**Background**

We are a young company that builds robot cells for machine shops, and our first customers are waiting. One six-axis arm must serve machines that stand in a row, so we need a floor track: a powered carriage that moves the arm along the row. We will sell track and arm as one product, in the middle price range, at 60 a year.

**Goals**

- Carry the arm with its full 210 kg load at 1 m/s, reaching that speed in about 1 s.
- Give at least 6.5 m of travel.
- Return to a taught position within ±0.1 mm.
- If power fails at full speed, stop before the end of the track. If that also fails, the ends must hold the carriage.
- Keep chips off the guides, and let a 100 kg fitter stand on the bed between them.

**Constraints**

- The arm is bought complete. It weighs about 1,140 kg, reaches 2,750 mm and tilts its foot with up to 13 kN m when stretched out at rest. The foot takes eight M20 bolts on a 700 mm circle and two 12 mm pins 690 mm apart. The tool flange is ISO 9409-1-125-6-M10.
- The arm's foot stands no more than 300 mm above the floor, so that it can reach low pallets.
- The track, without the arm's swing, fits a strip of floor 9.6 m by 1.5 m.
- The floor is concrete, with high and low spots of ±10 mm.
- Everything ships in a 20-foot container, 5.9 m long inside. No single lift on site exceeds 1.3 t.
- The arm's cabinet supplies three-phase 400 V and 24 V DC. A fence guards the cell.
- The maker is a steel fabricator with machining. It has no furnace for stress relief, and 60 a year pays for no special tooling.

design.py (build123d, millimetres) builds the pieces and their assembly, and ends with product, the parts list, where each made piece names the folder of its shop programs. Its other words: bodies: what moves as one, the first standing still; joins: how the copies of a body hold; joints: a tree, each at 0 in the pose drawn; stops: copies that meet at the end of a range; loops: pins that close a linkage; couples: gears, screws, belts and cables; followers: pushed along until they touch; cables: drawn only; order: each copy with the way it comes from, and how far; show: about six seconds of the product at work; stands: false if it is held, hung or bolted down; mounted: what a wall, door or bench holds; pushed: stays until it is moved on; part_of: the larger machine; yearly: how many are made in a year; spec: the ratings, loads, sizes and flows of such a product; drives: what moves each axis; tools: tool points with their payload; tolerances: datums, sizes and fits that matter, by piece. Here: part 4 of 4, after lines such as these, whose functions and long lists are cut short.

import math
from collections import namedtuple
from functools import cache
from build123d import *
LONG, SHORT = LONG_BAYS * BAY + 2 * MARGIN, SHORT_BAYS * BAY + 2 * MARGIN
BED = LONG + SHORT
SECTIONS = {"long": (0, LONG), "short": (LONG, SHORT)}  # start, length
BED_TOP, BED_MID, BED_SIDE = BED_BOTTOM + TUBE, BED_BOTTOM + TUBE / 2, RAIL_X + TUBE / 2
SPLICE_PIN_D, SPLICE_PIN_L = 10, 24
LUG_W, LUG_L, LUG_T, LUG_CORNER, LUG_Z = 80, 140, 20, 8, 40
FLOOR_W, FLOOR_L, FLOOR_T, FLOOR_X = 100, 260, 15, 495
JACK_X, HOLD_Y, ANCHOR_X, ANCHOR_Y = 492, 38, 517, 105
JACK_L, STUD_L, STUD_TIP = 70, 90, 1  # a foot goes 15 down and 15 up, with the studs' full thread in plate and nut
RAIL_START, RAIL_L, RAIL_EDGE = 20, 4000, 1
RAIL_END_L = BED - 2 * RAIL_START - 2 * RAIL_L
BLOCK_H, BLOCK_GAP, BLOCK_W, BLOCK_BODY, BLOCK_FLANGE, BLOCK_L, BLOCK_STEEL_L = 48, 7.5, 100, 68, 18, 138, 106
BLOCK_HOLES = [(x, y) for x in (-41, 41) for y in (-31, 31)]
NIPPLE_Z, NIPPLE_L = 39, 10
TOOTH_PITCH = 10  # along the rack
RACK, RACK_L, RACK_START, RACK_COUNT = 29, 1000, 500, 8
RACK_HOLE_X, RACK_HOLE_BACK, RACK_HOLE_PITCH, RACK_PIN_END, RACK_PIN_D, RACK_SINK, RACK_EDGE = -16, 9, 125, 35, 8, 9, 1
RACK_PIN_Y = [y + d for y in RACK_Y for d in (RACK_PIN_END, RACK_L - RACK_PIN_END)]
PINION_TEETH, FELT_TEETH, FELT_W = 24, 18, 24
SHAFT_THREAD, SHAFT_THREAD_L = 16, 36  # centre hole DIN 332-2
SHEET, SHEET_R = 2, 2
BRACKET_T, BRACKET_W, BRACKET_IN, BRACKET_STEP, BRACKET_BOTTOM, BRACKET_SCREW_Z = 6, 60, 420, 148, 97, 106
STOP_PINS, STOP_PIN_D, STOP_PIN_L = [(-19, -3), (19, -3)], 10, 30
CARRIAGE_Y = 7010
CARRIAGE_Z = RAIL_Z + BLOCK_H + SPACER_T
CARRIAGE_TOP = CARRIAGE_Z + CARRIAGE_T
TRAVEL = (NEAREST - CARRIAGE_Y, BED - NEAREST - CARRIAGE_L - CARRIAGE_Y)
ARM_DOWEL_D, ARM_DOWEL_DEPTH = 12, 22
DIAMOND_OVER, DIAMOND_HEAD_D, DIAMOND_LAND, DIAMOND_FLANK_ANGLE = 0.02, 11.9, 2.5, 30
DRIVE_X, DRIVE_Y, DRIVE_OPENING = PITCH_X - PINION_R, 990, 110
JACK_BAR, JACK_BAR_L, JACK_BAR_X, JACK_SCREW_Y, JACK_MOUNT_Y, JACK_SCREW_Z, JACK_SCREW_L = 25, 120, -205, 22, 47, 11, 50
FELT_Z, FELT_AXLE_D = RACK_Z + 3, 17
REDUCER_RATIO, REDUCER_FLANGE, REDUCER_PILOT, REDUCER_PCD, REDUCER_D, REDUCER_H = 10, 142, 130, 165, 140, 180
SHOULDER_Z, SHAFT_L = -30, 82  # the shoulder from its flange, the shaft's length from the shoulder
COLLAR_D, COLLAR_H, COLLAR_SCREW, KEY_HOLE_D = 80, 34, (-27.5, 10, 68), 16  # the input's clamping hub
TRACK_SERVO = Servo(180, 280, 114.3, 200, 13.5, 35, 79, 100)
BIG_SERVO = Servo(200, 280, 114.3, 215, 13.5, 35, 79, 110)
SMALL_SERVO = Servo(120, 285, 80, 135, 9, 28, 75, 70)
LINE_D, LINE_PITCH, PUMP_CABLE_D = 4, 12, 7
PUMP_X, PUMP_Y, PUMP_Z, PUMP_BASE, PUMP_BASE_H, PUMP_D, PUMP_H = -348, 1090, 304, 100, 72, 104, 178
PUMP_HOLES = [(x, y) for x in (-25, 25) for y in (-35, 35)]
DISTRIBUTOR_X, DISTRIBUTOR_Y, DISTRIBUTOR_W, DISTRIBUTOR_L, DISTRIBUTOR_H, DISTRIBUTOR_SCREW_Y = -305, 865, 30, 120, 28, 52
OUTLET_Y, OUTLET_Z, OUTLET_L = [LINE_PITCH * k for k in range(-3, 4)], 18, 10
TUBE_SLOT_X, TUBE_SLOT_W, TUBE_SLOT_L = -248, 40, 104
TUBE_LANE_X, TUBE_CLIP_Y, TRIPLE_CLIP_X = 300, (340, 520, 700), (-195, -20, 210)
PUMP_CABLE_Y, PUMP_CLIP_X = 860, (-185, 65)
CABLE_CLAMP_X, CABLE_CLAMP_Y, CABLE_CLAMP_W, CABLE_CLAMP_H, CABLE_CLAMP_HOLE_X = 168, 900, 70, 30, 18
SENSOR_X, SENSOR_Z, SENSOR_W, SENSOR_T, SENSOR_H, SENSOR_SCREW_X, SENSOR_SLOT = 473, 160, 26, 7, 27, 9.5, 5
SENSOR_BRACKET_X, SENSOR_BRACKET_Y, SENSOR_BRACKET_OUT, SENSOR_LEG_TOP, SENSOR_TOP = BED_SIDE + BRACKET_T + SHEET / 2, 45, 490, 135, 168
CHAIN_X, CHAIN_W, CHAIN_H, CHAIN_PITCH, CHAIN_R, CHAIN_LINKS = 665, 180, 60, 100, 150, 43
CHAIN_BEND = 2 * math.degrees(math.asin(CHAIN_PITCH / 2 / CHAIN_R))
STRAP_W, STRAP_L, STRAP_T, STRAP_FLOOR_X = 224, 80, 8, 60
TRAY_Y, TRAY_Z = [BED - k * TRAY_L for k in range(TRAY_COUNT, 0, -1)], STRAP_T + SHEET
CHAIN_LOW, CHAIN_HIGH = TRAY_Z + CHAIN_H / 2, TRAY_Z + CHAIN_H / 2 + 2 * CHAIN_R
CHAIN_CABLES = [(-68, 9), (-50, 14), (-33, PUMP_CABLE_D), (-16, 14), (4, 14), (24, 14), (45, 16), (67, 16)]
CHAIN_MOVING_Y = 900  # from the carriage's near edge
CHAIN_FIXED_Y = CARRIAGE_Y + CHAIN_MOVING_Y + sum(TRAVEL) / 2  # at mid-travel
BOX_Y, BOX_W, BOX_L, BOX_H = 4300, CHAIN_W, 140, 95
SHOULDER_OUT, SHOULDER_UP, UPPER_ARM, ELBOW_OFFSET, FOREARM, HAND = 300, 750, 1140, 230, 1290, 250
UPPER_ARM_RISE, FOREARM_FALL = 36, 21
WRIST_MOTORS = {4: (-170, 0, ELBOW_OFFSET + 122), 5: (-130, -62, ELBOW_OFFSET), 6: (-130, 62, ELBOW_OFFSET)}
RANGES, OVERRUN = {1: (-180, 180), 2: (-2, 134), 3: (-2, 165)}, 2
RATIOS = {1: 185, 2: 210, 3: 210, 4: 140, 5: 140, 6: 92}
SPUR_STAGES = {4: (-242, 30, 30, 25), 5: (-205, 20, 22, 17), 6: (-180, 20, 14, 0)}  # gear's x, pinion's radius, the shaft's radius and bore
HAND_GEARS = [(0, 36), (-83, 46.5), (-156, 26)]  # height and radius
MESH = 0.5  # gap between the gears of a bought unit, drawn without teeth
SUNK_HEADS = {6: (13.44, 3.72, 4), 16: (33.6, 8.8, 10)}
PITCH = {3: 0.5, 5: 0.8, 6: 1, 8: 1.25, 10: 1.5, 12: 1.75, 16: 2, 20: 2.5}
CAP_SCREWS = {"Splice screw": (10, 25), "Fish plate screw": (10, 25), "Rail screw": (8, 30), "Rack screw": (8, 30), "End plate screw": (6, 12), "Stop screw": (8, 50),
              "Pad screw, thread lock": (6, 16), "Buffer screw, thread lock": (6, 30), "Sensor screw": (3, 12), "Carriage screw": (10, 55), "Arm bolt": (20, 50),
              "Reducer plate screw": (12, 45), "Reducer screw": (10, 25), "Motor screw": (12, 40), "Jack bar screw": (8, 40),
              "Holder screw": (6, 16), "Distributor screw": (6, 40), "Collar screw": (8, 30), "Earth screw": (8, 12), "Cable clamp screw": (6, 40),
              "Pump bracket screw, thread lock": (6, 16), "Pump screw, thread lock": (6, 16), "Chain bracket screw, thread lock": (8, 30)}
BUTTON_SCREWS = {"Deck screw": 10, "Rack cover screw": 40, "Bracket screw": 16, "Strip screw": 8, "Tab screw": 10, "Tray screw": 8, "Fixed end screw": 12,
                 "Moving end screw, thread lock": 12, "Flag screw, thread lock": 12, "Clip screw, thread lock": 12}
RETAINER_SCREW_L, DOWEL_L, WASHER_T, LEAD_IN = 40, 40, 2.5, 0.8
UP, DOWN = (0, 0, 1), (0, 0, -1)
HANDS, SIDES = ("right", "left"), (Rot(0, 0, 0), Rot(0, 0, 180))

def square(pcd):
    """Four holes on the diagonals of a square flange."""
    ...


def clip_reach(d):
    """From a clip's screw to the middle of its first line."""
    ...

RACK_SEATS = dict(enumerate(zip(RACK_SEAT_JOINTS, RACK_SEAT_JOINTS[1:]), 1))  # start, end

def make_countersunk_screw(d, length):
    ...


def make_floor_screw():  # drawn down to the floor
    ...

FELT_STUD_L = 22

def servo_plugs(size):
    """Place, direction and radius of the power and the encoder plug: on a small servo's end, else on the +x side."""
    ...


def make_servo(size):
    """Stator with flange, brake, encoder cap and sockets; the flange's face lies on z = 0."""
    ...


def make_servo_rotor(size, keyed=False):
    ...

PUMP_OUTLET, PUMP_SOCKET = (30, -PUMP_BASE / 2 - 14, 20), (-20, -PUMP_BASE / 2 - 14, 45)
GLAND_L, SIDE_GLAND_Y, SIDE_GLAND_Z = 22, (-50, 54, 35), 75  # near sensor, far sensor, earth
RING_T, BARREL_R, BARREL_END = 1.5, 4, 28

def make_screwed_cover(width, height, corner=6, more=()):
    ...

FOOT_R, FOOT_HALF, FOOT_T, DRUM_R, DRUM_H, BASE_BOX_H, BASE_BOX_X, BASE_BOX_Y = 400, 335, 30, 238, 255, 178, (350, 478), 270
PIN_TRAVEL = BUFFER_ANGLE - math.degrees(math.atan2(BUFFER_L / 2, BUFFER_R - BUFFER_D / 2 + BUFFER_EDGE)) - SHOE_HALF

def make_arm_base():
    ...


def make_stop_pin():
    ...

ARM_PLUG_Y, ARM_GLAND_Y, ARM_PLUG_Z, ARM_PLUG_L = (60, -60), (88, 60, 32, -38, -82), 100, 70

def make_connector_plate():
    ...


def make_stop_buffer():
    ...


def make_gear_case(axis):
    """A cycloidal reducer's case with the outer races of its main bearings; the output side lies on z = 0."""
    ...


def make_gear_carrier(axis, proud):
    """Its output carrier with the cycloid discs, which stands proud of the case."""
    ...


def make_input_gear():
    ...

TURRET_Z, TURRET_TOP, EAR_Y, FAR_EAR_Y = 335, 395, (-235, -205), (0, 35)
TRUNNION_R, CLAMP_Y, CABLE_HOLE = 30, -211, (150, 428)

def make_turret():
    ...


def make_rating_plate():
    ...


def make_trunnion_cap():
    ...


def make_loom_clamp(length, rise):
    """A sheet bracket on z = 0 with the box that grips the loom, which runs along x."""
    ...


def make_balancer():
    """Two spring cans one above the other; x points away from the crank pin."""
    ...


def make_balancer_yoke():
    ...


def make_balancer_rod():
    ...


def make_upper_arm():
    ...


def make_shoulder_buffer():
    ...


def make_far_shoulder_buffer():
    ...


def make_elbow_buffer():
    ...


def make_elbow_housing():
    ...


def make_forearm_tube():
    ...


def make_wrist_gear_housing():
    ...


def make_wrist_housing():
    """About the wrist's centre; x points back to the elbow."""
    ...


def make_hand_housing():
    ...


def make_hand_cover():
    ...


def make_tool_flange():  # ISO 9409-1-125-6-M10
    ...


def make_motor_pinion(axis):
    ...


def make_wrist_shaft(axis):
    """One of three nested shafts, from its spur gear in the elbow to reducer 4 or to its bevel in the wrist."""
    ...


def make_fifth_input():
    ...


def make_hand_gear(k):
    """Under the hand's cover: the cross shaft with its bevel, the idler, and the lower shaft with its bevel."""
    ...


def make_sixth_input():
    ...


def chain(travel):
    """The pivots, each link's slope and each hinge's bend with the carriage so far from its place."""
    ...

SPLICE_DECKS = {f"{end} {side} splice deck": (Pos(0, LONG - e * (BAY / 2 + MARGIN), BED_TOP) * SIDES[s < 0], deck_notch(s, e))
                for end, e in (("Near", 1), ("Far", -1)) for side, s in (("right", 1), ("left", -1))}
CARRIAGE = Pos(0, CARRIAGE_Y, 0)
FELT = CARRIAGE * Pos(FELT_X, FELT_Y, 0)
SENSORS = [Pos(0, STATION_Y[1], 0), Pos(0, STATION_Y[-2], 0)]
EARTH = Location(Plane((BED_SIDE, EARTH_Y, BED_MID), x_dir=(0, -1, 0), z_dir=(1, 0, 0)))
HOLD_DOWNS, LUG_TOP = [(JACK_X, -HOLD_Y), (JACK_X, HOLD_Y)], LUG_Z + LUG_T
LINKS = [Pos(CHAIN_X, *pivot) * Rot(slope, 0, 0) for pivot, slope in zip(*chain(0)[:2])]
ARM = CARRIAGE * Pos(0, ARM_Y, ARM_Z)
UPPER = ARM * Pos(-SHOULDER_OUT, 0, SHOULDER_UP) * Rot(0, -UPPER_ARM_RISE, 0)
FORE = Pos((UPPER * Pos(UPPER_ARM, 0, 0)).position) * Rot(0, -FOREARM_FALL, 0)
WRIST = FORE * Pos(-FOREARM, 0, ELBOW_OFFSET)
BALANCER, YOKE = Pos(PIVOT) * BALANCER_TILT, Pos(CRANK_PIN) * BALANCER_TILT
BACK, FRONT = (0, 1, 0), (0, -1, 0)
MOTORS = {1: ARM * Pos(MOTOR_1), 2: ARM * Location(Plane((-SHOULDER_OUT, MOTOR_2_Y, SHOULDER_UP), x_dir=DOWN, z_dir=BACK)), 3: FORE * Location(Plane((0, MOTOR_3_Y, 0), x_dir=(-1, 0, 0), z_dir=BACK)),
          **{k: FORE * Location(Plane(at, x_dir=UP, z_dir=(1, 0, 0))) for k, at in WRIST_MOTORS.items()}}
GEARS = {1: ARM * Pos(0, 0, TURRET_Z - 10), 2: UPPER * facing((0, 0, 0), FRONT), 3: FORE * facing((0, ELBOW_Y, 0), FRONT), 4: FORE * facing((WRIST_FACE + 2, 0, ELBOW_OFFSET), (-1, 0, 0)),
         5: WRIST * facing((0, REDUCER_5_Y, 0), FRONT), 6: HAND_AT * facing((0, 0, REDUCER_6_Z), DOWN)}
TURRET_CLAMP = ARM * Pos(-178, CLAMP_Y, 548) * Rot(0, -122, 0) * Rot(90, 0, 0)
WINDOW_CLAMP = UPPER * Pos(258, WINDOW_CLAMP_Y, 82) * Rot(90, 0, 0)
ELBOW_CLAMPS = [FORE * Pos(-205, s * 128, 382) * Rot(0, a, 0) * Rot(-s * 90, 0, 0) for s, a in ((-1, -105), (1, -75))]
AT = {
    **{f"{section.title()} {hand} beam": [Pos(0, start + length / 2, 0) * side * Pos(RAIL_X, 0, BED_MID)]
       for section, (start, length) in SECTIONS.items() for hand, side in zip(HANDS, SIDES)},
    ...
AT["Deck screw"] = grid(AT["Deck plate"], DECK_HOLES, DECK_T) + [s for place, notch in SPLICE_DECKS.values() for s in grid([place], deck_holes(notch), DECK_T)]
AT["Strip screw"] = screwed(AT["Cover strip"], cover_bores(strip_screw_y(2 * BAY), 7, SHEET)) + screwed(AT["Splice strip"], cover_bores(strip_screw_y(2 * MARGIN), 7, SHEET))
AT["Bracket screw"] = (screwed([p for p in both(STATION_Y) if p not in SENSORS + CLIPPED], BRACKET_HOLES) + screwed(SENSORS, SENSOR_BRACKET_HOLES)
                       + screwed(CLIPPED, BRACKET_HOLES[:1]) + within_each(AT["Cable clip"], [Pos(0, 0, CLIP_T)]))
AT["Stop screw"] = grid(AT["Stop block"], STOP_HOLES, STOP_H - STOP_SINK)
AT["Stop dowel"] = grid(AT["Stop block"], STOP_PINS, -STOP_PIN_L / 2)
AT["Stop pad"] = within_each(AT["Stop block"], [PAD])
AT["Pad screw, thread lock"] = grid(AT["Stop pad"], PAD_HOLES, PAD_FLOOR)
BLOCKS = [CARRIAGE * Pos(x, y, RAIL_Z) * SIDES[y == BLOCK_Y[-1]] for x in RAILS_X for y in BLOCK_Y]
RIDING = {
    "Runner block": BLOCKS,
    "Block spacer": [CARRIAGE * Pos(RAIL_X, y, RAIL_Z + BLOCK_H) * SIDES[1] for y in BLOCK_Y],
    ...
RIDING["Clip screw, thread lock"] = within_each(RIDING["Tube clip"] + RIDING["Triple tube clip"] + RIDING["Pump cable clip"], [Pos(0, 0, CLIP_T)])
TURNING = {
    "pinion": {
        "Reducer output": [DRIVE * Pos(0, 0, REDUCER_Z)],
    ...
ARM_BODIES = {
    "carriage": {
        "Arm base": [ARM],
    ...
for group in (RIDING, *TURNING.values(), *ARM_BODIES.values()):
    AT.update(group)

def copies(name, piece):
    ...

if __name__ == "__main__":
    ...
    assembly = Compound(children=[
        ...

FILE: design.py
        *copies("Retainer screw, thread lock", make_countersunk_screw(SHAFT_THREAD, RETAINER_SCREW_L)),  # Retainer screw, thread lock
        *copies("Floor screw", make_floor_screw()),  # Floor screw
        *copies("Arm base", make_arm_base()),  # Arm base
        *copies("Stop cover", make_screwed_cover(136, 100, more=[(0, 41)])),  # Stop cover
        *copies("Box cover", make_screwed_cover(108, 135, more=[(-20, -32), (20, -32)])),  # Box cover
        *copies("Connector plate", make_connector_plate()),  # Connector plate
        *copies("Stop buffer", make_stop_buffer()),  # Stop buffer
        *copies("Stop pin", make_stop_pin()),  # Stop pin
        *copies("Turret", make_turret()),  # Turret
        *copies("Rating plate", make_rating_plate()),  # Rating plate
        *copies("Trunnion cap", make_trunnion_cap()),  # Trunnion cap
        *copies("Turret clamp", make_loom_clamp(155, 6)),  # Turret clamp
        *copies("Balancer", make_balancer()),  # Balancer
        *copies("Balancer yoke", make_balancer_yoke()),  # Balancer yoke
        *copies("Balancer rod", make_balancer_rod()),  # Balancer rod
        *copies("Upper arm", make_upper_arm()),  # Upper arm
        *copies("Hatch cover", make_screwed_cover(140, 80, 18)),  # Hatch cover
        *copies("Shoulder buffer", make_shoulder_buffer()),  # Shoulder buffer
        *copies("Far shoulder buffer", make_far_shoulder_buffer()),  # Far shoulder buffer
        *copies("Elbow buffer", make_elbow_buffer()),  # Elbow buffer
        *copies("Window clamp", make_loom_clamp(115, 4)),  # Window clamp
        *copies("Elbow housing", make_elbow_housing()),  # Elbow housing
        *copies("Elbow clamp", make_loom_clamp(85, 4)),  # Elbow clamp
        *copies("Forearm tube", make_forearm_tube()),  # Forearm tube
        *copies("Wrist gear housing", make_wrist_gear_housing()),  # Wrist gear housing
        *copies("Wrist housing", make_wrist_housing()),  # Wrist housing
        *copies("Hand housing", make_hand_housing()),  # Hand housing
        *copies("Hand cover", make_hand_cover()),  # Hand cover
        *copies("Tool flange", make_tool_flange()),  # Tool flange
        *copies("Motor 1", make_servo(BIG_SERVO)),  # Motor 1
        *copies("Rotor 1", make_servo_rotor(BIG_SERVO)),  # Rotor 1
        *copies("Input gear 1", make_input_gear()),  # Input gear 1
        *copies("Reducer 1 case", make_gear_case(1)),  # Reducer 1 case
        *copies("Reducer 1 carrier", make_gear_carrier(1, 10)),  # Reducer 1 carrier
        *copies("Motor 2", make_servo(BIG_SERVO)),  # Motor 2
        *copies("Rotor 2", make_servo_rotor(BIG_SERVO)),  # Rotor 2
        *copies("Input gear 2", make_input_gear()),  # Input gear 2
        *copies("Reducer 2 case", make_gear_case(2)),  # Reducer 2 case
        *copies("Reducer 2 carrier", make_gear_carrier(2, 5)),  # Reducer 2 carrier
        *copies("Motor 3", make_servo(BIG_SERVO)),  # Motor 3
        *copies("Rotor 3", make_servo_rotor(BIG_SERVO)),  # Rotor 3
        *copies("Input gear 3", make_input_gear()),  # Input gear 3
        *copies("Reducer 3 case", make_gear_case(3)),  # Reducer 3 case
        *copies("Reducer 3 carrier", make_gear_carrier(3, 5)),  # Reducer 3 carrier
        *copies("Motor 4", make_servo(SMALL_SERVO)),  # Motor 4
        *copies("Rotor 4", make_servo_rotor(SMALL_SERVO)),  # Rotor 4
        *copies("Motor pinion 4", make_motor_pinion(4)),  # Motor pinion 4
        *copies("Wrist shaft 4", make_wrist_shaft(4)),  # Wrist shaft 4
        *copies("Reducer 4 case", make_gear_case(4)),  # Reducer 4 case
        *copies("Reducer 4 carrier", make_gear_carrier(4, 2)),  # Reducer 4 carrier
        *copies("Motor 5", make_servo(SMALL_SERVO)),  # Motor 5
        *copies("Rotor 5", make_servo_rotor(SMALL_SERVO)),  # Rotor 5
        *copies("Motor pinion 5", make_motor_pinion(5)),  # Motor pinion 5
        *copies("Wrist shaft 5", make_wrist_shaft(5)),  # Wrist shaft 5
        *copies("Reducer 5 case", make_gear_case(5)),  # Reducer 5 case
        *copies("Reducer 5 carrier", make_gear_carrier(5, 2)),  # Reducer 5 carrier
        *copies("Motor 6", make_servo(SMALL_SERVO)),  # Motor 6
        *copies("Rotor 6", make_servo_rotor(SMALL_SERVO)),  # Rotor 6
        *copies("Motor pinion 6", make_motor_pinion(6)),  # Motor pinion 6
        *copies("Wrist shaft 6", make_wrist_shaft(6)),  # Wrist shaft 6
        *copies("Reducer 6 case", make_gear_case(6)),  # Reducer 6 case
        *copies("Reducer 6 carrier", make_gear_carrier(6, 2)),  # Reducer 6 carrier
        *copies("Fifth input", make_fifth_input()),  # Fifth input
        *copies("Cross shaft", make_hand_gear(0)),  # Cross shaft
        *copies("Hand idler", make_hand_gear(1)),  # Hand idler
        *copies("Lower shaft", make_hand_gear(2)),  # Lower shaft
        *copies("Sixth input", make_sixth_input()),  # Sixth input
    ])

# ---- The product


def names(*pieces):
    return [f"{piece}-{k + 1}" for piece in pieces for k in range(len(AT[piece]))]


def spot(place, *local):
    return [round(v, 3) for v in (place * Pos(*local)).position] if local else [round(v, 3) for v in place.position]


def heading(place, *local):
    return [round(v, 6) for v in (place * Pos(*local)).position - place.position]


def place_of(copy):
    piece, number = copy.rsplit("-", 1)
    return AT[piece][int(number) - 1].position


def nearest(copy, *pieces):
    """Of these pieces' copies, the one whose origin lies nearest to this copy's."""
    return min(names(*pieces), key=lambda other: (place_of(other) - place_of(copy)).length)


def in_section(section, *pieces):
    start, length = SECTIONS[section]
    found = sorted((place.position.Y, name) for piece in pieces for name, place in zip(names(piece), AT[piece]))
    return [name for y, name in found if start <= y <= start + length]


def put(copies_, way=UP, travel=300):
    return {"put": copies_, "from": list(way), "travel": travel}


def fit(*pieces, travel=60):
    """A step for each direction in which these fasteners go in."""
    ways = {}
    for piece in pieces:
        for name, place in zip(names(piece), AT[piece]):
            ways.setdefault(tuple(round(v) for v in heading(place, 0, 0, 1)), []).append(name)
    return [put(copies_, way, travel) for way, copies_ in ways.items()]


def from_sides(*pieces, travel=150):
    """Right-hand copies from the right, left-hand ones from the left."""
    every = [(name, heading(place, 1, 0, 0)[0]) for piece in pieces for name, place in zip(names(piece), AT[piece])]
    return [put([name for name, x in every if x * s > 0], (s, 0, 0), travel) for s in (1, -1)]


def tapped(d, points, z0, z1):
    return [{"male": False, "d": d, "pitch": PITCH[d], "from": [x, y, z0], "to": [x, y, z1]} for x, y in points]


def stud(d, z0, z1):
    return [{**tapped(d, [(0, 0)], z0, z1)[0], "male": True}]


def made(material, finish, *pieces):
    return {piece: {"folder": piece.lower().replace(" ", "_"), "material": material, "finish": finish} for piece in pieces}


def bought(name, material, finish, grams, **more):
    return {"bought": name, "material": material, "finish": finish, "grams": grams, **more}


def arm_part(kg, finish="#f2a000 paint", material="ductile iron"):
    return bought("six-axis robot arm, 210 kg at 2750 reach, with servo motors, brakes, encoders, cycloidal reducers and spring balancer", material, finish, round(1000 * kg))


GREY, STEEL, DC01, CROSS_MEMBERS = "#cfd6d4 paint", "mild steel S235", "steel DC01", ("Near end member", "Cross member", "Long splice member", "Short splice member", "Far end member")
BEAMS = {section: [f"{section.title()} {hand} beam" for hand in HANDS] for section in SECTIONS}
RACK_SEAT_NAMES, SPACERS = [f"Rack seat {k}" for k in RACK_SEATS], ("Block spacer", "Datum spacer")
# At the drive's peak the overhung pinion loads the output bearings like 14 kN at mid-shaft, at its rated force like 5 kN
REDUCER = "planetary reducer, 142 frame, 10:1, 450 N m rated, 1350 N m at an emergency stop, keyed 40 shaft in tapered roller bearings for 15 kN at mid-shaft"
SERVO = "AC servo motor, 180 flange, 400 V 4 kW 3000 rpm, 12.7 N m, with absolute encoder and a 24 V spring brake of 35 N m that closes within 50 ms"
PUMP = "electric grease pump 24 V 30 W with 1 litre reservoir"
FELT_SET = "felt lubricating pinion, module 3, 18 teeth, helical, on its axle"
CHAIN = "cable drag chain 180 x 60, pitch 100, R150, with end brackets and strain relief"
CHAIN_COPIES = [f"{('Outer', 'Inner')[k % 2]} link-{k // 2 + 1}" for k in range(CHAIN_LINKS)]
ARM_COPIES = [name for group in ARM_BODIES.values() for name in names(*group)]

PIECES = {
    **made(STEEL, GREY, *BEAMS["long"], *BEAMS["short"], *CROSS_MEMBERS, "Stringer", "Deck bearer", "Long rail seat", "Short rail seat", *RACK_SEAT_NAMES, "Foot gusset",
           "Splice block", "Fish plate", "Cover bracket", "Stop block", "Tray strap", "Carriage plate", "Arm pad", *SPACERS, "Striker", "Felt holder", "Pump bracket", "Chain bracket",
           "Deck plate", *SPLICE_DECKS, "Rack cover", "Short rack cover", "Rack cover bar", "Short rack cover bar"),
    **made(DC01, GREY, "Cover strip", "Splice strip", "End plate", "First tray", "Tray", "Sensor bracket", "Sensor flag"),
    **made(STEEL, "blackened steel", "Reducer plate", "Jack bar"),
    **made("steel C45", "blackened steel", "Pinion sleeve", "Pinion retainer"),
    **made("TPU", "#cfc07a plastic", "Stop pad", "Striker buffer"),  # cast polyurethane of 90 Shore A
    "Foot lug": {"folder": "foot_lug", "material": STEEL, "finish": GREY, "threads": tapped(16, [(JACK_X - BED_SIDE, 0)], LUG_T, 0)},
    "Floor plate": {"folder": "floor_plate", "material": STEEL, "finish": GREY, "threads": tapped(12, [(x - FLOOR_X, y) for x, y in HOLD_DOWNS], FLOOR_T, 0)},
    "Rail": bought("profile guide rail, size 35, 4000 long, hardened and ground", "bearing steel 100Cr6", "#3a3c40 steel", 25200),
    "End rail": bought(f"profile guide rail, size 35, {RAIL_END_L} long, hardened and ground", "bearing steel 100Cr6", "#3a3c40 steel", 3530),
    "Rail cap": bought("rail hole cap C8", "acetal (POM)", "#14502e plastic", 1),
    "Runner block": bought("linear guide runner block, size 35, long, flanged, recirculating balls, sealed", "bearing steel 100Cr6", "steel", 2060, threads=tapped(10, BLOCK_HOLES, BLOCK_H, BLOCK_H - BLOCK_FLANGE)),
    "Rack": bought("helical rack, module 3, 29 x 29 x 1000, quality 6, hardened and ground", "steel C45", "blackened steel", 5700),
    "Pinion": bought("helical pinion, module 3, 24 teeth, quality 6, case-hardened and ground, bore 40 with keyway", "case-hardening steel 16MnCr5", "steel", 1330),
    "Reducer housing": bought(REDUCER, "aluminium 6061-T6", "aluminium", 9500, threads=tapped(10, square(REDUCER_PCD), 0, 18) + tapped(12, square(TRACK_SERVO.pcd), REDUCER_H, REDUCER_H - 26)),
    "Reducer output": bought(REDUCER, "alloy steel 42CrMo4", "steel", 6000, threads=tapped(SHAFT_THREAD, [(0, 0)], SHOULDER_Z - SHAFT_L, SHOULDER_Z - SHAFT_L + SHAFT_THREAD_L)),
    "Reducer input": bought(REDUCER, "alloy steel 42CrMo4", "steel", 1700, threads=[{"male": False, "d": 8, "pitch": PITCH[8], "from": [COLLAR_SCREW[0], -1, COLLAR_SCREW[2]], "to": [COLLAR_SCREW[0], -25, COLLAR_SCREW[2]]}]),
    "Track motor": bought(SERVO, "aluminium 6061-T6", "black paint", 17000),
    "Track motor rotor": bought(SERVO, "steel C45", "steel", 8000),
    "Pinion key": bought("parallel key DIN 6885 A 12 x 8 x 70", "steel C45", "steel", 51),
    "Felt pinion": bought(FELT_SET, "felt", "#b8342a plastic", 25),
    "Felt axle": bought(FELT_SET, "steel C45", "zinc steel", 250, threads=stud(10, CARRIAGE_TOP - FELT_Z, CARRIAGE_TOP - FELT_Z + FELT_STUD_L)),
    "Grease pump": bought(PUMP, "aluminium A380", "dark grey paint", 2200, threads=tapped(6, PUMP_HOLES, 0, 14)),
    "Grease reservoir": bought(PUMP, "PC", "#3a2c22 plastic", 1200),
    "Distributor": bought("progressive grease distributor, 7 outlets", "free-cutting steel 11SMnPb30", "zinc steel", 780),
    "Fork sensor": bought("fork light barrier 24 V, 5 mm slot, with complementary outputs", "PBT-GF30", "black plastic", 6),
    "Connector box": bought("connector box IP65 with two heavy-duty sockets, a cable entry frame, three glands and fuse terminals", "aluminium A380", "grey paint", 2600),
    **{piece: bought(CHAIN, "PA6-GF30", "black plastic", grams) for piece, grams in (("Outer link", 300), ("Inner link", 300), ("Fixed chain end", 380), ("Moving chain end", 380))},
    **{piece: bought(f"one-sided clip for {what}", "steel DC01", "zinc steel", grams) for piece, what, grams in (
        ("Cable clip", "a 4 mm cable", 3), ("Tube clip", "a 4 mm tube", 3), ("Triple tube clip", "three 4 mm tubes", 5), ("Pump cable clip", "a 7 mm cable", 3))},
    "Cable clamp": bought("twin clamp for a 9 and a 14 mm cable, with steel cover plate", "PP", "black plastic", 70),
    "Earth lug": bought("ring terminal DIN 46234 8-10, tinned", "copper", "steel", 6),
    "Blanking plug": bought("blanking plug 16", "HDPE", "black plastic", 2),
    "Anchor": bought("wedge anchor bolt M12 x 160 with nut and washer", "bolt steel 23MnB4", "zinc steel", 90, hosted=True, threads=stud(12, 38, -FLOOR_T)),
    "Floor screw": bought("countersunk concrete screw 6 x 50", "bolt steel 23MnB4", "zinc steel", 3, hosted=True, threads=stud(6, -SUNK_HEADS[6][1], -STRAP_T)),
    "Levelling screw": {"bought": f"ISO4017 M16x{JACK_L}", "finish": "blackened steel"},
    "Levelling nut": {"bought": "ISO4035 M16", "finish": "blackened steel"},
    "Jack screw": {"bought": f"ISO4017 M10x{JACK_SCREW_L}", "finish": "blackened steel"},
    "Jack nut": {"bought": "ISO4035 M10"},
    "Felt axle nut": {"bought": "ISO4032 M10"},
    "Sensor nut": {"bought": "ISO4032 M3"},
    "Reducer plate washer": {"bought": "ISO7089 M12"},
    "Hold-down washer": {"bought": "ISO7089 M12"},
    "Hold-down stud, thread lock": {"bought": f"ROD M12x{STUD_L}", "finish": "blackened steel"},
    "Hold-down nut": {"bought": "ISO4032 M12", "finish": "blackened steel"},
    **{piece: bought(f"hardened dowel pin with pulling thread {d} m6 x {length}, ISO 8735", "bearing steel 100Cr6", "steel", grams) for piece, d, length, grams in (
        ("Rack dowel", RACK_PIN_D, DOWEL_L, 15), ("Splice dowel", SPLICE_PIN_D, SPLICE_PIN_L, 13), ("Fish plate dowel", SPLICE_PIN_D, SPLICE_PIN_L, 13))},
    "Stop dowel": bought(f"hardened dowel pin {STOP_PIN_D} m6 x {STOP_PIN_L}, steel, ISO 8734", "bearing steel 100Cr6", "steel", 18.5),
    "Arm dowel": {"bought": f"ISO2338 {ARM_DOWEL_D}x{DOWEL_L}"},
    "Arm diamond pin": bought(f"hardened locating pin with diamond head {DIAMOND_HEAD_D}, shank {ARM_DOWEL_D} p6, {DOWEL_L} long", "bearing steel 100Cr6", "steel", 29),
    **{piece: {"bought": f"ISO4762 M{d}x{length}" + " 12.9" * (piece == "Stop screw"), "finish": "blackened steel"} for piece, (d, length) in CAP_SCREWS.items()},
    **{piece: {"bought": f"ISO7380 M6x{length}", "finish": "blackened steel"} for piece, length in BUTTON_SCREWS.items()},
    "Retainer screw, thread lock": bought(f"countersunk socket screw M{SHAFT_THREAD} x {RETAINER_SCREW_L}, ISO 10642", "bolt steel 23MnB4", "blackened steel", 75,
                                          threads=stud(SHAFT_THREAD, -SUNK_HEADS[SHAFT_THREAD][1], -RETAINER_SCREW_L)),
    # The arm's masses are estimates for its class, and include the bearings, seals and springs that aren't drawn
    **{piece: arm_part(kg) for piece, kg in {
        "Arm base": 185, "Reducer 1 case": 35, "Stop cover": 0.4, "Stop pin": 1.9, "Box cover": 0.5, "Turret": 215, "Trunnion cap": 0.5, "Turret clamp": 0.6, "Balancer": 75, "Balancer yoke": 5, "Upper arm": 110,
        "Hatch cover": 0.4, "Window clamp": 0.6, "Elbow housing": 60, "Elbow clamp": 0.5, "Forearm tube": 26, "Wrist gear housing": 9, "Wrist housing": 24, "Hand housing": 12, "Hand cover": 1.5,
        "Reducer 6 case": 4.5}.items()},
    **{piece: arm_part(kg, "steel", "alloy steel 42CrMo4") for piece, kg in {
        "Reducer 1 carrier": 60, "Reducer 2 case": 20, "Reducer 2 carrier": 38, "Reducer 3 case": 19, "Reducer 3 carrier": 35, "Reducer 4 case": 5.5, "Reducer 4 carrier": 8.5, "Reducer 5 case": 6.5,
        "Reducer 5 carrier": 6.5, "Reducer 6 carrier": 4.5, "Balancer rod": 3.5, "Wrist shaft 4": 6, "Wrist shaft 5": 5, "Wrist shaft 6": 5, "Fifth input": 0.5, "Cross shaft": 0.8,
        "Hand idler": 1, "Lower shaft": 0.5, "Sixth input": 0.1, **{f"Input gear {k}": 1.1 for k in (1, 2, 3)}, **{f"Rotor {k}": 10 if k < 4 else 3.5 for k in MOTORS},
        **{f"Motor pinion {k}": 0.35 if k == 4 else 0.1 for k in WRIST_MOTORS}}.items()},
    **{f"Motor {k}": arm_part(22 if k < 4 else 7.5, "black paint", "aluminium 6061-T6") for k in MOTORS},
    "Connector plate": arm_part(2, "grey paint", "aluminium A380"),
    "Stop buffer": arm_part(0.07, "#e6dca8 plastic", "TPU"),
    **{piece: arm_part(kg, "#e0d060 plastic", "TPU") for piece, kg in (("Shoulder buffer", 0.3), ("Far shoulder buffer", 0.11), ("Elbow buffer", 0.22))},
    "Rating plate": arm_part(0.013, "aluminium", "aluminium 5052-H32"),
    "Tool flange": arm_part(2.3, "blackened steel", "alloy steel 42CrMo4"),
}


def rack_seat_at(y):
    return next(f"Rack seat {k}-1" for k, (start, end) in RACK_SEATS.items() if start <= y <= end)


def weldment(section):
    """A section's seams, and its steps up to the levelling screws."""
    beams = names(*BEAMS[section])
    members, stringers, bearers, seats, rack_seats, lugs, gussets = (in_section(section, *pieces) for pieces in (
        CROSS_MEMBERS, ["Stringer"], ["Deck bearer"], ["Long rail seat", "Short rail seat"], RACK_SEAT_NAMES, ["Foot lug"], ["Foot gusset"]))
    between = [(s, members[k + d]) for k, s in enumerate(stringers) for d in (0, 1)] + [(b, members[k // 2 + d]) for k, b in enumerate(bearers) for d in (0, 1)]
    seams = ([(m, b) for m in members for b in beams] + between + [(rack_seat_at(place_of(other).Y), other) for other in members + stringers]
             + [(g, nearest(g, "Foot lug")) for g in gussets] + [(other, nearest(other, *BEAMS[section])) for other in seats + lugs + gussets])
    steps = [{"put": beams}, put(members), put(stringers + bearers), *[put(seats[k::4] + seats[k + 1::4] + rack_seats[k // 2::2]) for k in (0, 2)], put(lugs, DOWN, 60), put(gussets),
             put(in_section(section, "Levelling nut")), put(in_section(section, "Levelling screw"), travel=110)]
    return [[a, b, "weld"] for a, b in seams], {"group": f"{section} bed", "steps": steps}


def rail_under(place):
    return next(name for piece, length in (("Rail", RAIL_L), ("End rail", RAIL_END_L)) for name, rail in zip(names(piece), AT[piece])
                if rail.position.X == place.position.X and 0 < place.position.Y - rail.position.Y < length)


def hinge(name, on, moves, place, axis=UP, **more):
    return {"name": name, "type": "hinge", "on": on, "moves": moves, "at": spot(place), "axis": heading(place, *axis), **more}


def geared(follower, driver, ratio, *between):
    return {"follows": follower, "drive": driver, "ratio": ratio, "between": [f"{piece}-1" for piece in between], "unit": True}


def spur_ratio(axis):
    pinion = SPUR_STAGES[axis][1]
    return (math.dist(WRIST_MOTORS[axis][1:], (0, ELBOW_OFFSET)) - pinion - MESH) / pinion


RACK_IN_MESH = f"Rack-{(CARRIAGE_Y + DRIVE_Y - RACK_START) // RACK_L + 1}"
HAND_BEND = 90 - FOREARM_FALL
HAND_STEP = HAND_GEARS[0][1] / HAND_GEARS[2][1]
ARM_AXES = {1: (RANGES[1], 4000, 10000, 95), 2: (RANGES[2], 4900, 12000, 85), 3: (RANGES[3], 4900, 12000, 95), 4: ([-360, 360], 1200, 3000, 125),
            5: ([HAND_BEND - 120, HAND_BEND + 120], 1200, 3000, 125), 6: ([-360, 360], 700, 1700, 190)}

JOINTS = [
    {"name": "track", "type": "slide", "on": "bed", "moves": "carriage", "at": spot(BLOCKS[1]), "axis": list(BACK), "range": list(TRAVEL)},
    hinge("pinion", "carriage", "pinion", AT["Pinion"][0]),
    hinge("track rotor", "carriage", "track rotor", AT["Track motor"][0]),
    hinge("felt pinion", "carriage", "felt pinion", AT["Felt pinion"][0]),
    *[hinge(f"axis {k}", on, moves, place, axis, range=list(ARM_AXES[k][0])) for k, (on, moves, place, axis) in enumerate((
        ("carriage", "turret", GEARS[1], UP), ("turret", "upper arm", UPPER, FRONT), ("upper arm", "forearm", FORE, BACK), ("forearm", "wrist", WRIST, (1, 0, 0)),
        ("wrist", "hand", WRIST, BACK), ("hand", "flange", GEARS[6], UP)), 1)],
    hinge("stop pin", "carriage", "stop pin", GEARS[1], range=[-PIN_TRAVEL, PIN_TRAVEL]),
    hinge("balancer swing", "turret", "balancer", BALANCER, BACK, range=[-5, 33]),
    {"name": "balancer stroke", "type": "slide", "on": "balancer", "moves": "balancer rods", "at": spot(YOKE), "axis": heading(YOKE, -1, 0, 0), "range": [-85, 90]},
    *[hinge(f"rotor {k}", "turret" if k < 3 else "forearm", f"rotor {k}", place) for k, place in MOTORS.items()],
    *[hinge(f"shaft {k}", "forearm", f"shaft {k}", FORE * Pos(SPUR_STAGES[k][0], 0, ELBOW_OFFSET), (1, 0, 0)) for k in WRIST_MOTORS],
    hinge("fifth input", "wrist", "fifth input", WRIST, BACK),
    *[hinge(name.lower(), "hand", name.lower(), AT[name][0], BACK) for name in ("Cross shaft", "Hand idler", "Lower shaft")],
    hinge("sixth input", "hand", "sixth input", GEARS[6]),
    *[hinge(f"chain {k + 1}", f"link {k}" if k else "bed", f"link {k + 1}", LINKS[k], (1, 0, 0), range=[-bend, CHAIN_BEND - bend], limp=True) for k, bend in enumerate(chain(0)[2])],
]

COUPLES = [
    {"follows": "pinion", "drive": "track", "ratio": -360 / (PINION_TEETH * TOOTH_PITCH), "between": ["Pinion-1", RACK_IN_MESH]},
    {"follows": "felt pinion", "drive": "track", "ratio": -360 / (FELT_TEETH * TOOTH_PITCH), "between": ["Felt pinion-1", RACK_IN_MESH]},
    geared("track rotor", "pinion", REDUCER_RATIO, "Reducer input", "Reducer output"),
    geared("rotor 1", "axis 1", -RATIOS[1], "Input gear 1", "Reducer 1 case"),
    *[geared(f"rotor {k}", f"axis {k}", -RATIOS[k], f"Input gear {k}", f"Reducer {k} carrier") for k in (2, 3)],
    geared("shaft 4", "axis 4", RATIOS[4] / spur_ratio(4), "Wrist shaft 4", "Reducer 4 carrier"),
    geared("fifth input", "axis 5", RATIOS[5] / spur_ratio(5), "Fifth input", "Reducer 5 carrier"),
    geared("shaft 5", "fifth input", 1, "Wrist shaft 5", "Fifth input"),
    geared("sixth input", "axis 6", RATIOS[6] / spur_ratio(6) * HAND_STEP, "Sixth input", "Reducer 6 carrier"),
    geared("lower shaft", "sixth input", -1, "Lower shaft", "Sixth input"),
    geared("hand idler", "lower shaft", -HAND_GEARS[2][1] / HAND_GEARS[1][1], "Hand idler", "Lower shaft"),
    geared("cross shaft", "hand idler", -HAND_GEARS[1][1] / HAND_GEARS[0][1], "Cross shaft", "Hand idler"),
    geared("shaft 6", "cross shaft", 1, "Wrist shaft 6", "Cross shaft"),
    *[geared(f"rotor {k}", f"shaft {k}", -spur_ratio(k), f"Motor pinion {k}", f"Wrist shaft {k}") for k in WRIST_MOTORS],
]

ORDER = [
    put(names("Floor plate")),  # loose until the bed is levelled; the anchors are then drilled through them
    weldment("long")[1], put(["@long bed"]),
    weldment("short")[1], put(["@short bed"]),
    *fit("Hold-down stud, thread lock", travel=100), *fit("Hold-down washer"), *fit("Hold-down nut"),
    put(names("Splice block")), *fit("Splice dowel"), *fit("Splice screw"),
    *fit("Fish plate", travel=20), *fit("Fish plate dowel"), *fit("Fish plate screw"),
    *fit("Anchor", travel=200),
    put(names("Rail")[::3] + names("End rail")), put(names("Rail")[1:3]),  # rails and racks are clamped to their shoulders while they are screwed down
    *fit("Rail screw"), *fit("Rail cap"),
    put(names("Deck plate", *SPLICE_DECKS)), *fit("Deck screw"),
    put(names("Rack")[::2]), put(names("Rack")[1::2]), *fit("Rack screw"), *fit("Rack dowel"),
    {"group": "rack covers", "steps": [{"put": names("Rack cover", "Short rack cover")}, put(names("Rack cover bar", "Short rack cover bar"), DOWN)]},
    put(["@rack covers"]), *fit("Rack cover screw"),
    put(names("Runner block"), BACK, BED - CARRIAGE_Y + BLOCK_L),
    {"group": "carriage", "steps": [{"put": names("Carriage plate")}, put(names("Arm pad")), put(names(*SPACERS, "Striker"), DOWN, 100), *fit("Striker buffer"), put(names("Sensor flag"), DOWN, 100),
                                    *fit("Tube clip", "Triple tube clip", "Pump cable clip"), *fit("Buffer screw, thread lock", "Flag screw, thread lock", "Clip screw, thread lock", travel=90)]},
    put(["@carriage"]), *fit("Carriage screw", travel=80),
    *fit("Stop dowel"),
    {"group": "stops", "steps": [{"put": names("Stop block")}, *fit("Stop pad"), *fit("Pad screw, thread lock")]},
    put(["@stops"]), *fit("Stop screw", travel=80),
    {"group": "drive", "steps": [{"put": names("Reducer housing", "Reducer output", "Reducer input")}, put(names("Reducer plate"), DOWN, 200), *fit("Reducer screw"), *fit("Pinion key"),
                                 put(names("Pinion sleeve"), DOWN, 120), put(names("Pinion"), DOWN, 120), *fit("Pinion retainer"), *fit("Retainer screw, thread lock")]},
    {"put": ["@drive"], "path": [[-8, 0, 0], [0, 0, 300]]},
    *fit("Reducer plate washer"), *fit("Reducer plate screw"),
    {"group": "jack", "steps": [{"put": names("Jack bar")}, *fit("Jack nut"), *fit("Jack screw")]},
    put(["@jack"]), *fit("Jack bar screw"),
    put(names("Track motor", "Track motor rotor")), *fit("Motor screw", travel=45), *fit("Collar screw", travel=150), *fit("Blanking plug"),
    {"group": "felt", "steps": [{"put": names("Felt axle", "Felt pinion")}, put(names("Felt holder")), *fit("Felt axle nut")]},
    {"put": ["@felt"], "path": [[-6.5, 0, 0], [0, 0, 600]]}, *fit("Holder screw"),
    put(names("Distributor", "Cable clamp")), *fit("Distributor screw", "Cable clamp screw"),
    *from_sides("Cover bracket"), *from_sides("Sensor bracket"), *fit("Cable clip", "Earth lug"), *fit("Bracket screw", "Earth screw"),
    *from_sides("Fork sensor"), *fit("Sensor screw", travel=20), *fit("Sensor nut", travel=10),
    put(names("Cover strip", "Splice strip")), *fit("Strip screw"),
    put(["End plate-1"], FRONT, 100), put(["End plate-2"], BACK, 100), *fit("End plate screw", "Tab screw"),
    {"group": "pump", "steps": [{"put": names("Pump bracket")}, put(names("Grease pump", "Grease reservoir")), *fit("Pump screw, thread lock", travel=25)]},
    put(["@pump"]), *fit("Pump bracket screw, thread lock"),
    put(names("Tray strap")), *fit("Floor screw"),
    put(names("First tray", "Tray")), *fit("Tray screw"),
    put(names("Chain bracket")), *fit("Chain bracket screw, thread lock"),
    put(names("Connector box")),
    {"put": names("Fixed chain end", "Moving chain end") + CHAIN_COPIES, "in_place": "threaded"},  # laid in the tray as one length
    *fit("Fixed end screw", "Moving end screw, thread lock"),
    *fit("Arm dowel", "Arm diamond pin"), put(ARM_COPIES, UP, 600),
    {"put": names("Arm bolt")[:2], "path": [[0, 0, 75], [0, 260, 0], [0, 0, 1800]]}, {"put": names("Arm bolt")[2:4], "path": [[0, 0, 75], [-500, 0, 0]]},
    {"put": names("Arm bolt")[4:], "path": [[0, 0, 75], [0, -300, 0]]},
]


def cable(d, *route, finish="black rubber"):
    """A cable from corner to corner, (body, point), bent round each at four diameters where there is room."""
    points = [Vector(p) for _, p in route]
    ways = [(b - a).normalized() for a, b in zip(points, points[1:])]
    through = [(route[0][0], points[0], ways[0])]
    for k in range(1, len(points) - 1):
        a, b = ways[k - 1], ways[k]
        room = [(points[j + 1] - points[j]).length * (0.95 if j in (0, len(ways) - 1) else 0.49) for j in (k - 1, k)]
        back = min(max(4 * d * math.tan(math.radians(a.get_angle(b)) / 2), d), *room)
        through += [(route[k][0], points[k] - a * back, a), (route[k][0], points[k] + b * back, b)]
    through.append((route[-1][0], points[-1], ways[-1]))
    return {"d": d, "finish": finish, "through": [[body, [round(v, 2) for v in p], [round(v, 4) for v in way]] for body, p, way in through]}


def on(body, place, *points):
    return [(body, spot(place, *p)) for p in points]


def plug(body, place, size, k, lead):
    """The last stretch into a servo's power (0) or encoder (1) plug."""
    at, way, _ = servo_plugs(size)[k]
    return on(body, place, Vector(at) + Vector(way) * lead, at)


def through_chain(k, *onward, straight=()):
    """From the connector box through every link, and on from the chain's moving end, at first straight to these y."""
    x, d = CHAIN_CABLES[k]
    first = [["bed", [CHAIN_X + x, y, CHAIN_LOW], list(BACK)] for y in (BOX_Y + BOX_L / 2 + GLAND_L, CHAIN_FIXED_Y - CHAIN_PITCH / 2)]
    links = [[f"link {j + 1}", spot(link, x, CHAIN_PITCH / 2, 0), heading(link, *BACK)] for j, link in enumerate(LINKS)]
    rest = cable(d, *on("carriage", CARRIAGE, *[(CHAIN_X + x, y, CHAIN_HIGH) for y in (CHAIN_MOVING_Y - CHAIN_PITCH / 2, *straight)]),
                 ("carriage", (CHAIN_X + x, *onward[0][1][1:])), *onward)
    return {**rest, "through": first + links + rest["through"]}

def grease_tube(outlet, block):
    """From an outlet of the distributor down through the slot, and along the carriage's underside to a runner block's nipple."""
    y, z, nipple = DISTRIBUTOR_Y + OUTLET_Y[outlet], CARRIAGE_Z - LINE_D / 2, BLOCK_L / 2 + NIPPLE_L
    x, block_y = block.position.X, block.position.Y - CARRIAGE_Y
    lane = math.copysign(TUBE_LANE_X, x)
    under = [(lane, y, z)] + [(lane, TUBE_CLIP_Y[0] - 50, z)] * (block_y < TUBE_CLIP_Y[0])
    return cable(LINE_D, *on("carriage", CARRIAGE, (DISTRIBUTOR_X + DISTRIBUTOR_W / 2 + OUTLET_L, y, CARRIAGE_TOP + OUTLET_Z), (TUBE_SLOT_X, y, CARRIAGE_TOP + OUTLET_Z), (TUBE_SLOT_X, y, z), *under),
                 *on("carriage", block, (0, nipple + 35, NIPPLE_Z), (0, nipple, NIPPLE_Z)), finish="#e8e6dc plastic")


def to_track_motor(k, y, side, socket):
    """A cable of the chain behind the arm's foot, through the twin clamp and up to its plug."""
    x, z = CABLE_CLAMP_X + side * CABLE_CLAMP_HOLE_X, CARRIAGE_TOP + CABLE_CLAMP_H / 2
    return through_chain(k, *on("carriage", CARRIAGE, (x, y, CHAIN_HIGH), (x, CABLE_CLAMP_Y - 45, z), (x, DRIVE_Y, z)),
                         *plug("carriage", TRACK_MOTOR, TRACK_SERVO, socket, x - DRIVE_X - servo_plugs(TRACK_SERVO)[socket][0][0]))


WORLD, LOOM = Pos(0, 0, 0), "#70757c fabric"
SENSOR_TAIL, SENSOR_RUN = (SENSOR_X, SENSOR_BRACKET_Y + SHEET / 2 + SENSOR_T / 2), (BED_SIDE + BRACKET_T + LINE_D / 2, BRACKET_SCREW_Z + clip_reach(LINE_D))
SIDE_GLANDS = [Vector(CHAIN_X - BOX_W / 2 - GLAND_L / 2, BOX_Y + y, TRAY_Z + SIDE_GLAND_Z) for y in SIDE_GLAND_Y]
TRACK_MOTOR, PUMP_AT, PUMP_CABLE_Z = AT["Track motor"][0], AT["Grease pump"][0], CARRIAGE_TOP + PUMP_CABLE_D / 2
FAR_CLAMP = on("forearm", ELBOW_CLAMPS[1], (-100, 0, 30))
CABLES = [
    to_track_motor(0, 762, 1, 1),
    to_track_motor(1, 738, -1, 0),
    through_chain(2, *on("carriage", CARRIAGE, (110, 718, CHAIN_HIGH), (110, 790, 300), (110, PUMP_CABLE_Y, PUMP_CABLE_Z), (-225, PUMP_CABLE_Y, PUMP_CABLE_Z), (-250, 930, PUMP_Z + PUMP_SOCKET[2])),
                  *on("carriage", PUMP_AT, Vector(PUMP_SOCKET) - (0, 90, 0), PUMP_SOCKET)),
    *[through_chain(3 + k, *on("carriage", ARM, (BASE_BOX_X[1] - 2 + ARM_PLUG_L, y, ARM_PLUG_Z)), straight=[CHAIN_MOVING_Y - 1.5 * CHAIN_PITCH]) for k, y in enumerate(ARM_GLAND_Y)],
    cable(LINE_D, *on("bed", SENSORS[0], (*SENSOR_TAIL, SENSOR_Z - 6), (*SENSOR_TAIL, SENSOR_RUN[1]), (SENSOR_RUN[0], 150, SENSOR_RUN[1])),
          *on("bed", WORLD, (SENSOR_RUN[0], SIDE_GLANDS[0].Y - 100, SENSOR_RUN[1]), SIDE_GLANDS[0] - (50, 0, 0), SIDE_GLANDS[0])),
    cable(LINE_D, *on("bed", SENSORS[1], (*SENSOR_TAIL, SENSOR_Z - 6), (SENSOR_X - 3, SENSOR_TAIL[1], BED_MID - 2), (SENSOR_X - 3, 0, BED_MID - 2), (SENSOR_RUN[0] + 6, -60, SENSOR_RUN[1]),
                      (SENSOR_RUN[0], -150, SENSOR_RUN[1])),
          *on("bed", WORLD, (SENSOR_RUN[0], SIDE_GLANDS[1].Y + 100, SENSOR_RUN[1]), SIDE_GLANDS[1] - (50, 0, 0), SIDE_GLANDS[1])),
    cable(6, *on("bed", WORLD, SIDE_GLANDS[2], (BED_SIDE + BARREL_R + RING_T / 2, SIDE_GLANDS[2].Y, BED_MID)), *on("bed", EARTH, (BARREL_END, 0, BARREL_R + RING_T / 2)), finish="#8db52a plastic"),
    cable(6, *on("carriage", PUMP_AT, PUMP_OUTLET, Vector(PUMP_OUTLET) - (0, 60, 0)),
          *on("carriage", AT["Distributor"][0], (0, 0, PUMP_Z + PUMP_OUTLET[2] - CARRIAGE_TOP), (0, 0, DISTRIBUTOR_H + OUTLET_L)), finish="copper"),
    cable(LINE_D, *on("carriage", AT["Distributor"][0], *[(DISTRIBUTOR_W / 2 + OUTLET_L + x, OUTLET_Y[0], OUTLET_Z) for x in (0, 70)]),
          *on("carriage", FELT, (-50, 0, 295), (0, 0, 295), (0, 0, CARRIAGE_TOP + FELT_STUD_L)), finish="#e8e6dc plastic"),
    *[grease_tube(outlet, block) for outlet, block in zip((4, 5, 6, 1, 2, 3), BLOCKS)],
    cable(32, *on("carriage", ARM, (BASE_BOX_X[1] - 2, 0, ARM_PLUG_Z), (0, 0, ARM_PLUG_Z - 20)),
          *on("turret", ARM, (0, 0, 470), (35, -150, 445), (-5, -243, 426)), *on("turret", TURRET_CLAMP, (-125, 0, 32), (105, 0, 32)),
          *on("upper arm", UPPER, (-62, -240, -25), (55, -232, 62)), *on("upper arm", WINDOW_CLAMP, (-90, 0, 30), (85, 0, 30)),
          *on("upper arm", UPPER, (385, -130, 80), (650, -166, 75), (960, -210, 40), (1060, -225, -35), (1150, -230, 0), (1148, -240, 160)),
          *on("forearm", ELBOW_CLAMPS[0], (-95, 0, 30), (105, 0, 30)), *on("forearm", FORE, (-290, 0, 470)), *on("forearm", ELBOW_CLAMPS[1], (125, 0, 30)), *FAR_CLAMP, finish=LOOM),
    *[cable(d, *on("turret", ARM, (10, 0, TURRET_TOP - 40), (10, 0, 445), (40, -100, 445), (CABLE_HOLE[0] + dx, -100, CABLE_HOLE[1] + dz), (CABLE_HOLE[0] + dx, *far), *more),
            *plug("turret", MOTORS[axis], BIG_SERVO, k, lead))
      for axis, k, d, dx, dz, far, more, lead in (
          (1, 0, 14, 10, 10, (150, 438), [(215, 150, 500)], 75), (1, 1, 8, 12, -8, (165, 420), [(245, 165, 500)], 125),
          (2, 0, 14, -10, 10, (300, 438), [(-180, 310, 520)], 100), (2, 1, 8, -10, -8, (320, 420), [(-180, 335, 520)], 110))],
    *[cable(d, *FAR_CLAMP, *on("forearm", FORE, (-225, 190 + 20 * k, 160)), *plug("forearm", MOTORS[3], BIG_SERVO, k, 90)) for k, d in enumerate((14, 8))],
    *[cable(d, *FAR_CLAMP, *on("forearm", FORE, (-190, 160, 215 + 16 * j), (205, 175, 215 + 16 * j)), *plug("forearm", MOTORS[axis], SMALL_SERVO, k, 55 + 6 * j))
      for j, (axis, k, d) in enumerate((axis, k, d) for axis in (6, 5, 4) for k, d in enumerate((11, 7)))],
]

SHOW_RUN, SHOW_STEPS = 3780, 84
PICK = {"axis 1": 0, "axis 2": 85, "axis 3": 65, "axis 4": 0, "axis 5": 20, "axis 6": 0}
CARRY = {"axis 1": 90, "axis 2": 55, "axis 3": 70, "axis 4": 90, "axis 5": 45, "axis 6": 90}
PLACE = {"axis 1": 175, "axis 2": 90, "axis 3": 70, "axis 4": 0, "axis 5": 20, "axis 6": 180}


def travelling(part):
    a, b, t = (PICK, CARRY, 2 * part) if part < 0.5 else (CARRY, PLACE, 2 * part - 1)
    ease, travel = t * t * (3 - 2 * t), -SHOW_RUN * part
    return {"track": travel, **{k: a[k] + (b[k] - a[k]) * ease for k in a}, **{f"chain {k + 1}": now - then for k, (then, now) in enumerate(zip(chain(0)[2], chain(travel)[2]))}}


product = {
    "name": "Robot floor track with a six-axis arm",
    "yearly": 60,
    "pieces": PIECES,
    "bodies": {"bed": [], **{body: names(*group) for body, group in {**TURNING, **ARM_BODIES}.items()}, "carriage": names(*RIDING, *ARM_BODIES["carriage"]),
               **{f"link {k + 1}": [name] for k, name in enumerate(CHAIN_COPIES)}},
    # The arm's dowel is a light drive fit, m6 in H7, drawn at its nominal size
    "joins": [*weldment("long")[0], *weldment("short")[0], *[[other, "Carriage plate-1", "weld"] for other in names("Arm pad", *SPACERS, "Striker")],
              *[[cover, bar, "weld"] for cover, bar in zip(names("Rack cover", "Short rack cover"), names("Rack cover bar", "Short rack cover bar"))],
              *[[cap, rail_under(place), "press"] for cap, place in zip(names("Rail cap"), AT["Rail cap"])],
              *[[dowel, rack_seat_at(y), "press"] for dowel, y in zip(names("Rack dowel"), RACK_PIN_Y)],
              *[[dowel, nearest(dowel, "Long splice member", "Short splice member"), "press"] for dowel in names("Splice dowel")],
              *[[dowel, nearest(dowel, *BEAMS["long" if place_of(dowel).Y < LONG else "short"]), "press"] for dowel in names("Fish plate dowel")],
              *[[dowel, nearest(dowel, "Near end member", "Far end member"), "press"] for dowel in names("Stop dowel")],
              *[[dowel, nearest(dowel, "Arm pad"), "press"] for dowel in names("Arm dowel", "Arm diamond pin")], ["Blanking plug-1", "Reducer housing-1", "press"],
              ["Reducer input-1", "Track motor rotor-1", "clamp"]],
    # The splice is reamed before the seats are ground in one line, and each stop from below
    "tolerances": {"together": [*[["Splice block", f"{s} splice member"] for s in ("Long", "Short")], *[["Fish plate", piece] for piece in BEAMS["long"] + BEAMS["short"]],
                                *[["Stop block", f"{s} end member"] for s in ("Near", "Far")]]},
    "joints": JOINTS,
    "stops": [{"joint": "track", "at": at, "between": [f"Striker buffer-{k}", f"Stop pad-{k}"]} for k, at in enumerate(TRAVEL, 1)]
             + [{"joint": "stop pin", "at": at, "between": ["Stop pin-1", f"Stop buffer-{k}"]} for k, at in enumerate((-PIN_TRAVEL, PIN_TRAVEL), 1)],
    "followers": [{"joint": "stop pin", "between": ["Stop pin-1", "Turret-1"], "pushed": True}],
    # The chain's upper run carries itself. It is drawn straight; at its longest, 3750, it sags by 100 to 200, well clear of the floor
    "loops": [{"between": ["balancer rods", "upper arm"], "at": spot(YOKE), "axis": list(BACK)},
              {"between": [f"link {CHAIN_LINKS}", "carriage"], "at": [CHAIN_X, *chain(0)[0][-1]], "axis": [1, 0, 0]}],
    "couples": COUPLES,
    # Track: 12.7 N m x 10 x 0.9 on a pitch radius of 38.2. Axes 1 to 3: 30 N m x the ratio x 0.8.
    # Stretched out with its load, axis 2 bears 11 kN m. The balancer's nested springs then pull 40 kN on the 170 crank and take 6.7; they aren't drawn
    "drives": [{"joint": "track", "by": ["Track motor-1", "Track motor rotor-1"], "rated": 2990, "peak": 8900, "speed": 1000, "brake": True},
               *[{"joint": f"axis {k}", "by": [f"Motor {k}-1", f"Rotor {k}-1"], "rated": rated, "peak": peak, "speed": speed, "brake": True,
                  **({"with": f"axis {k - 1}"} if k > 4 else {})} for k, (_, rated, peak, speed) in ARM_AXES.items()]],
    "tools": [{"on": "Tool flange-1", "at": spot(AT["Tool flange"][0]), "payload_kg": 210}],
    # Supply, from the arm's cabinet (three-phase 400 V, fused at 32 A, with its main switch and overload protection), at the two sockets of the connector box:
    #   seven servo amplifiers, 400 V: track motor, 9 A rated and 27 A peak; arm motors 1 to 3 (30 N m, 1.7 N m/A, 340 V at 3325 rpm), 18 A and 44 A;
    #   wrist motors 4 to 6 (11 N m), 6 A and 15 A
    #   24 V DC, 10 A, with a fuse for each branch in the connector box: seven brakes (1 A, fused at 2 A), the grease pump (1.3 A, at 2 A), each fork sensor (30 mA, at 0.5 A)
    #   5 V for the encoders, current-limited in the amplifiers
    # Track motor and its brake: a 14 cable, 4 x 2.5 + 2 x 0.75 mm2 with earth and screen. Its encoder: the 9 cable. Pump: the 7 cable, 3 x 0.75 mm2.
    # Arm motors 1 to 3: a 14 cable each, 4 x 4 mm2 with earth and screen. Wrist motors: a 16 cable, 10 x 1.5 mm2. Brakes (0.5 mm2) and encoders: the other 16 cable.
    # All go on as one sleeved loom through the hollow first axis, the upper arm and over the elbow.
    # Earth: the green-yellow 6 cable, 10 mm2, to a screw of its own on the bed; carriage and arm through the motor cables' earth cores.
    # Grease: the copper pipe from pump to distributor, then a nylon tube to each runner block and to the felt pinion's hollow axle.
    # Fork sensors: a 4 cable each, 4 x 0.25 mm2, clipped along the right beam. A sensor's two outputs are one channel of the cabinet's safety controller and the
    # track's encoder is the other; they are compared at every pass. While a sensor is dark the carriage may run at 250 mm/s, up to the stop and back.
    # More than that, a mismatch or a stop button cuts all seven drives and lets the brakes fall in.
    "cables": CABLES,
    "order": ORDER,
    "show": [{"move": PICK, "seconds": 1.6},
             *[{"move": travelling(k / SHOW_STEPS), "seconds": SHOW_RUN / SHOW_STEPS / 1000, "steady": True} for k in range(1, SHOW_STEPS + 1)],
             {"move": {"axis 2": 100, "axis 3": 72, "axis 5": 28}, "seconds": 0.8}],
    "spec": {"grams": 3100000, "volts": 400, "watts": 6000, "mates": [["Tool flange-1", "PCD 125"]]},
    "stands": False,
    "part_of": "robot cell, in whose concrete floor its anchors are set",  # the cell's fence guards the moving carriage and arm
    "mounted": names("Floor plate", "Tray strap"),
}
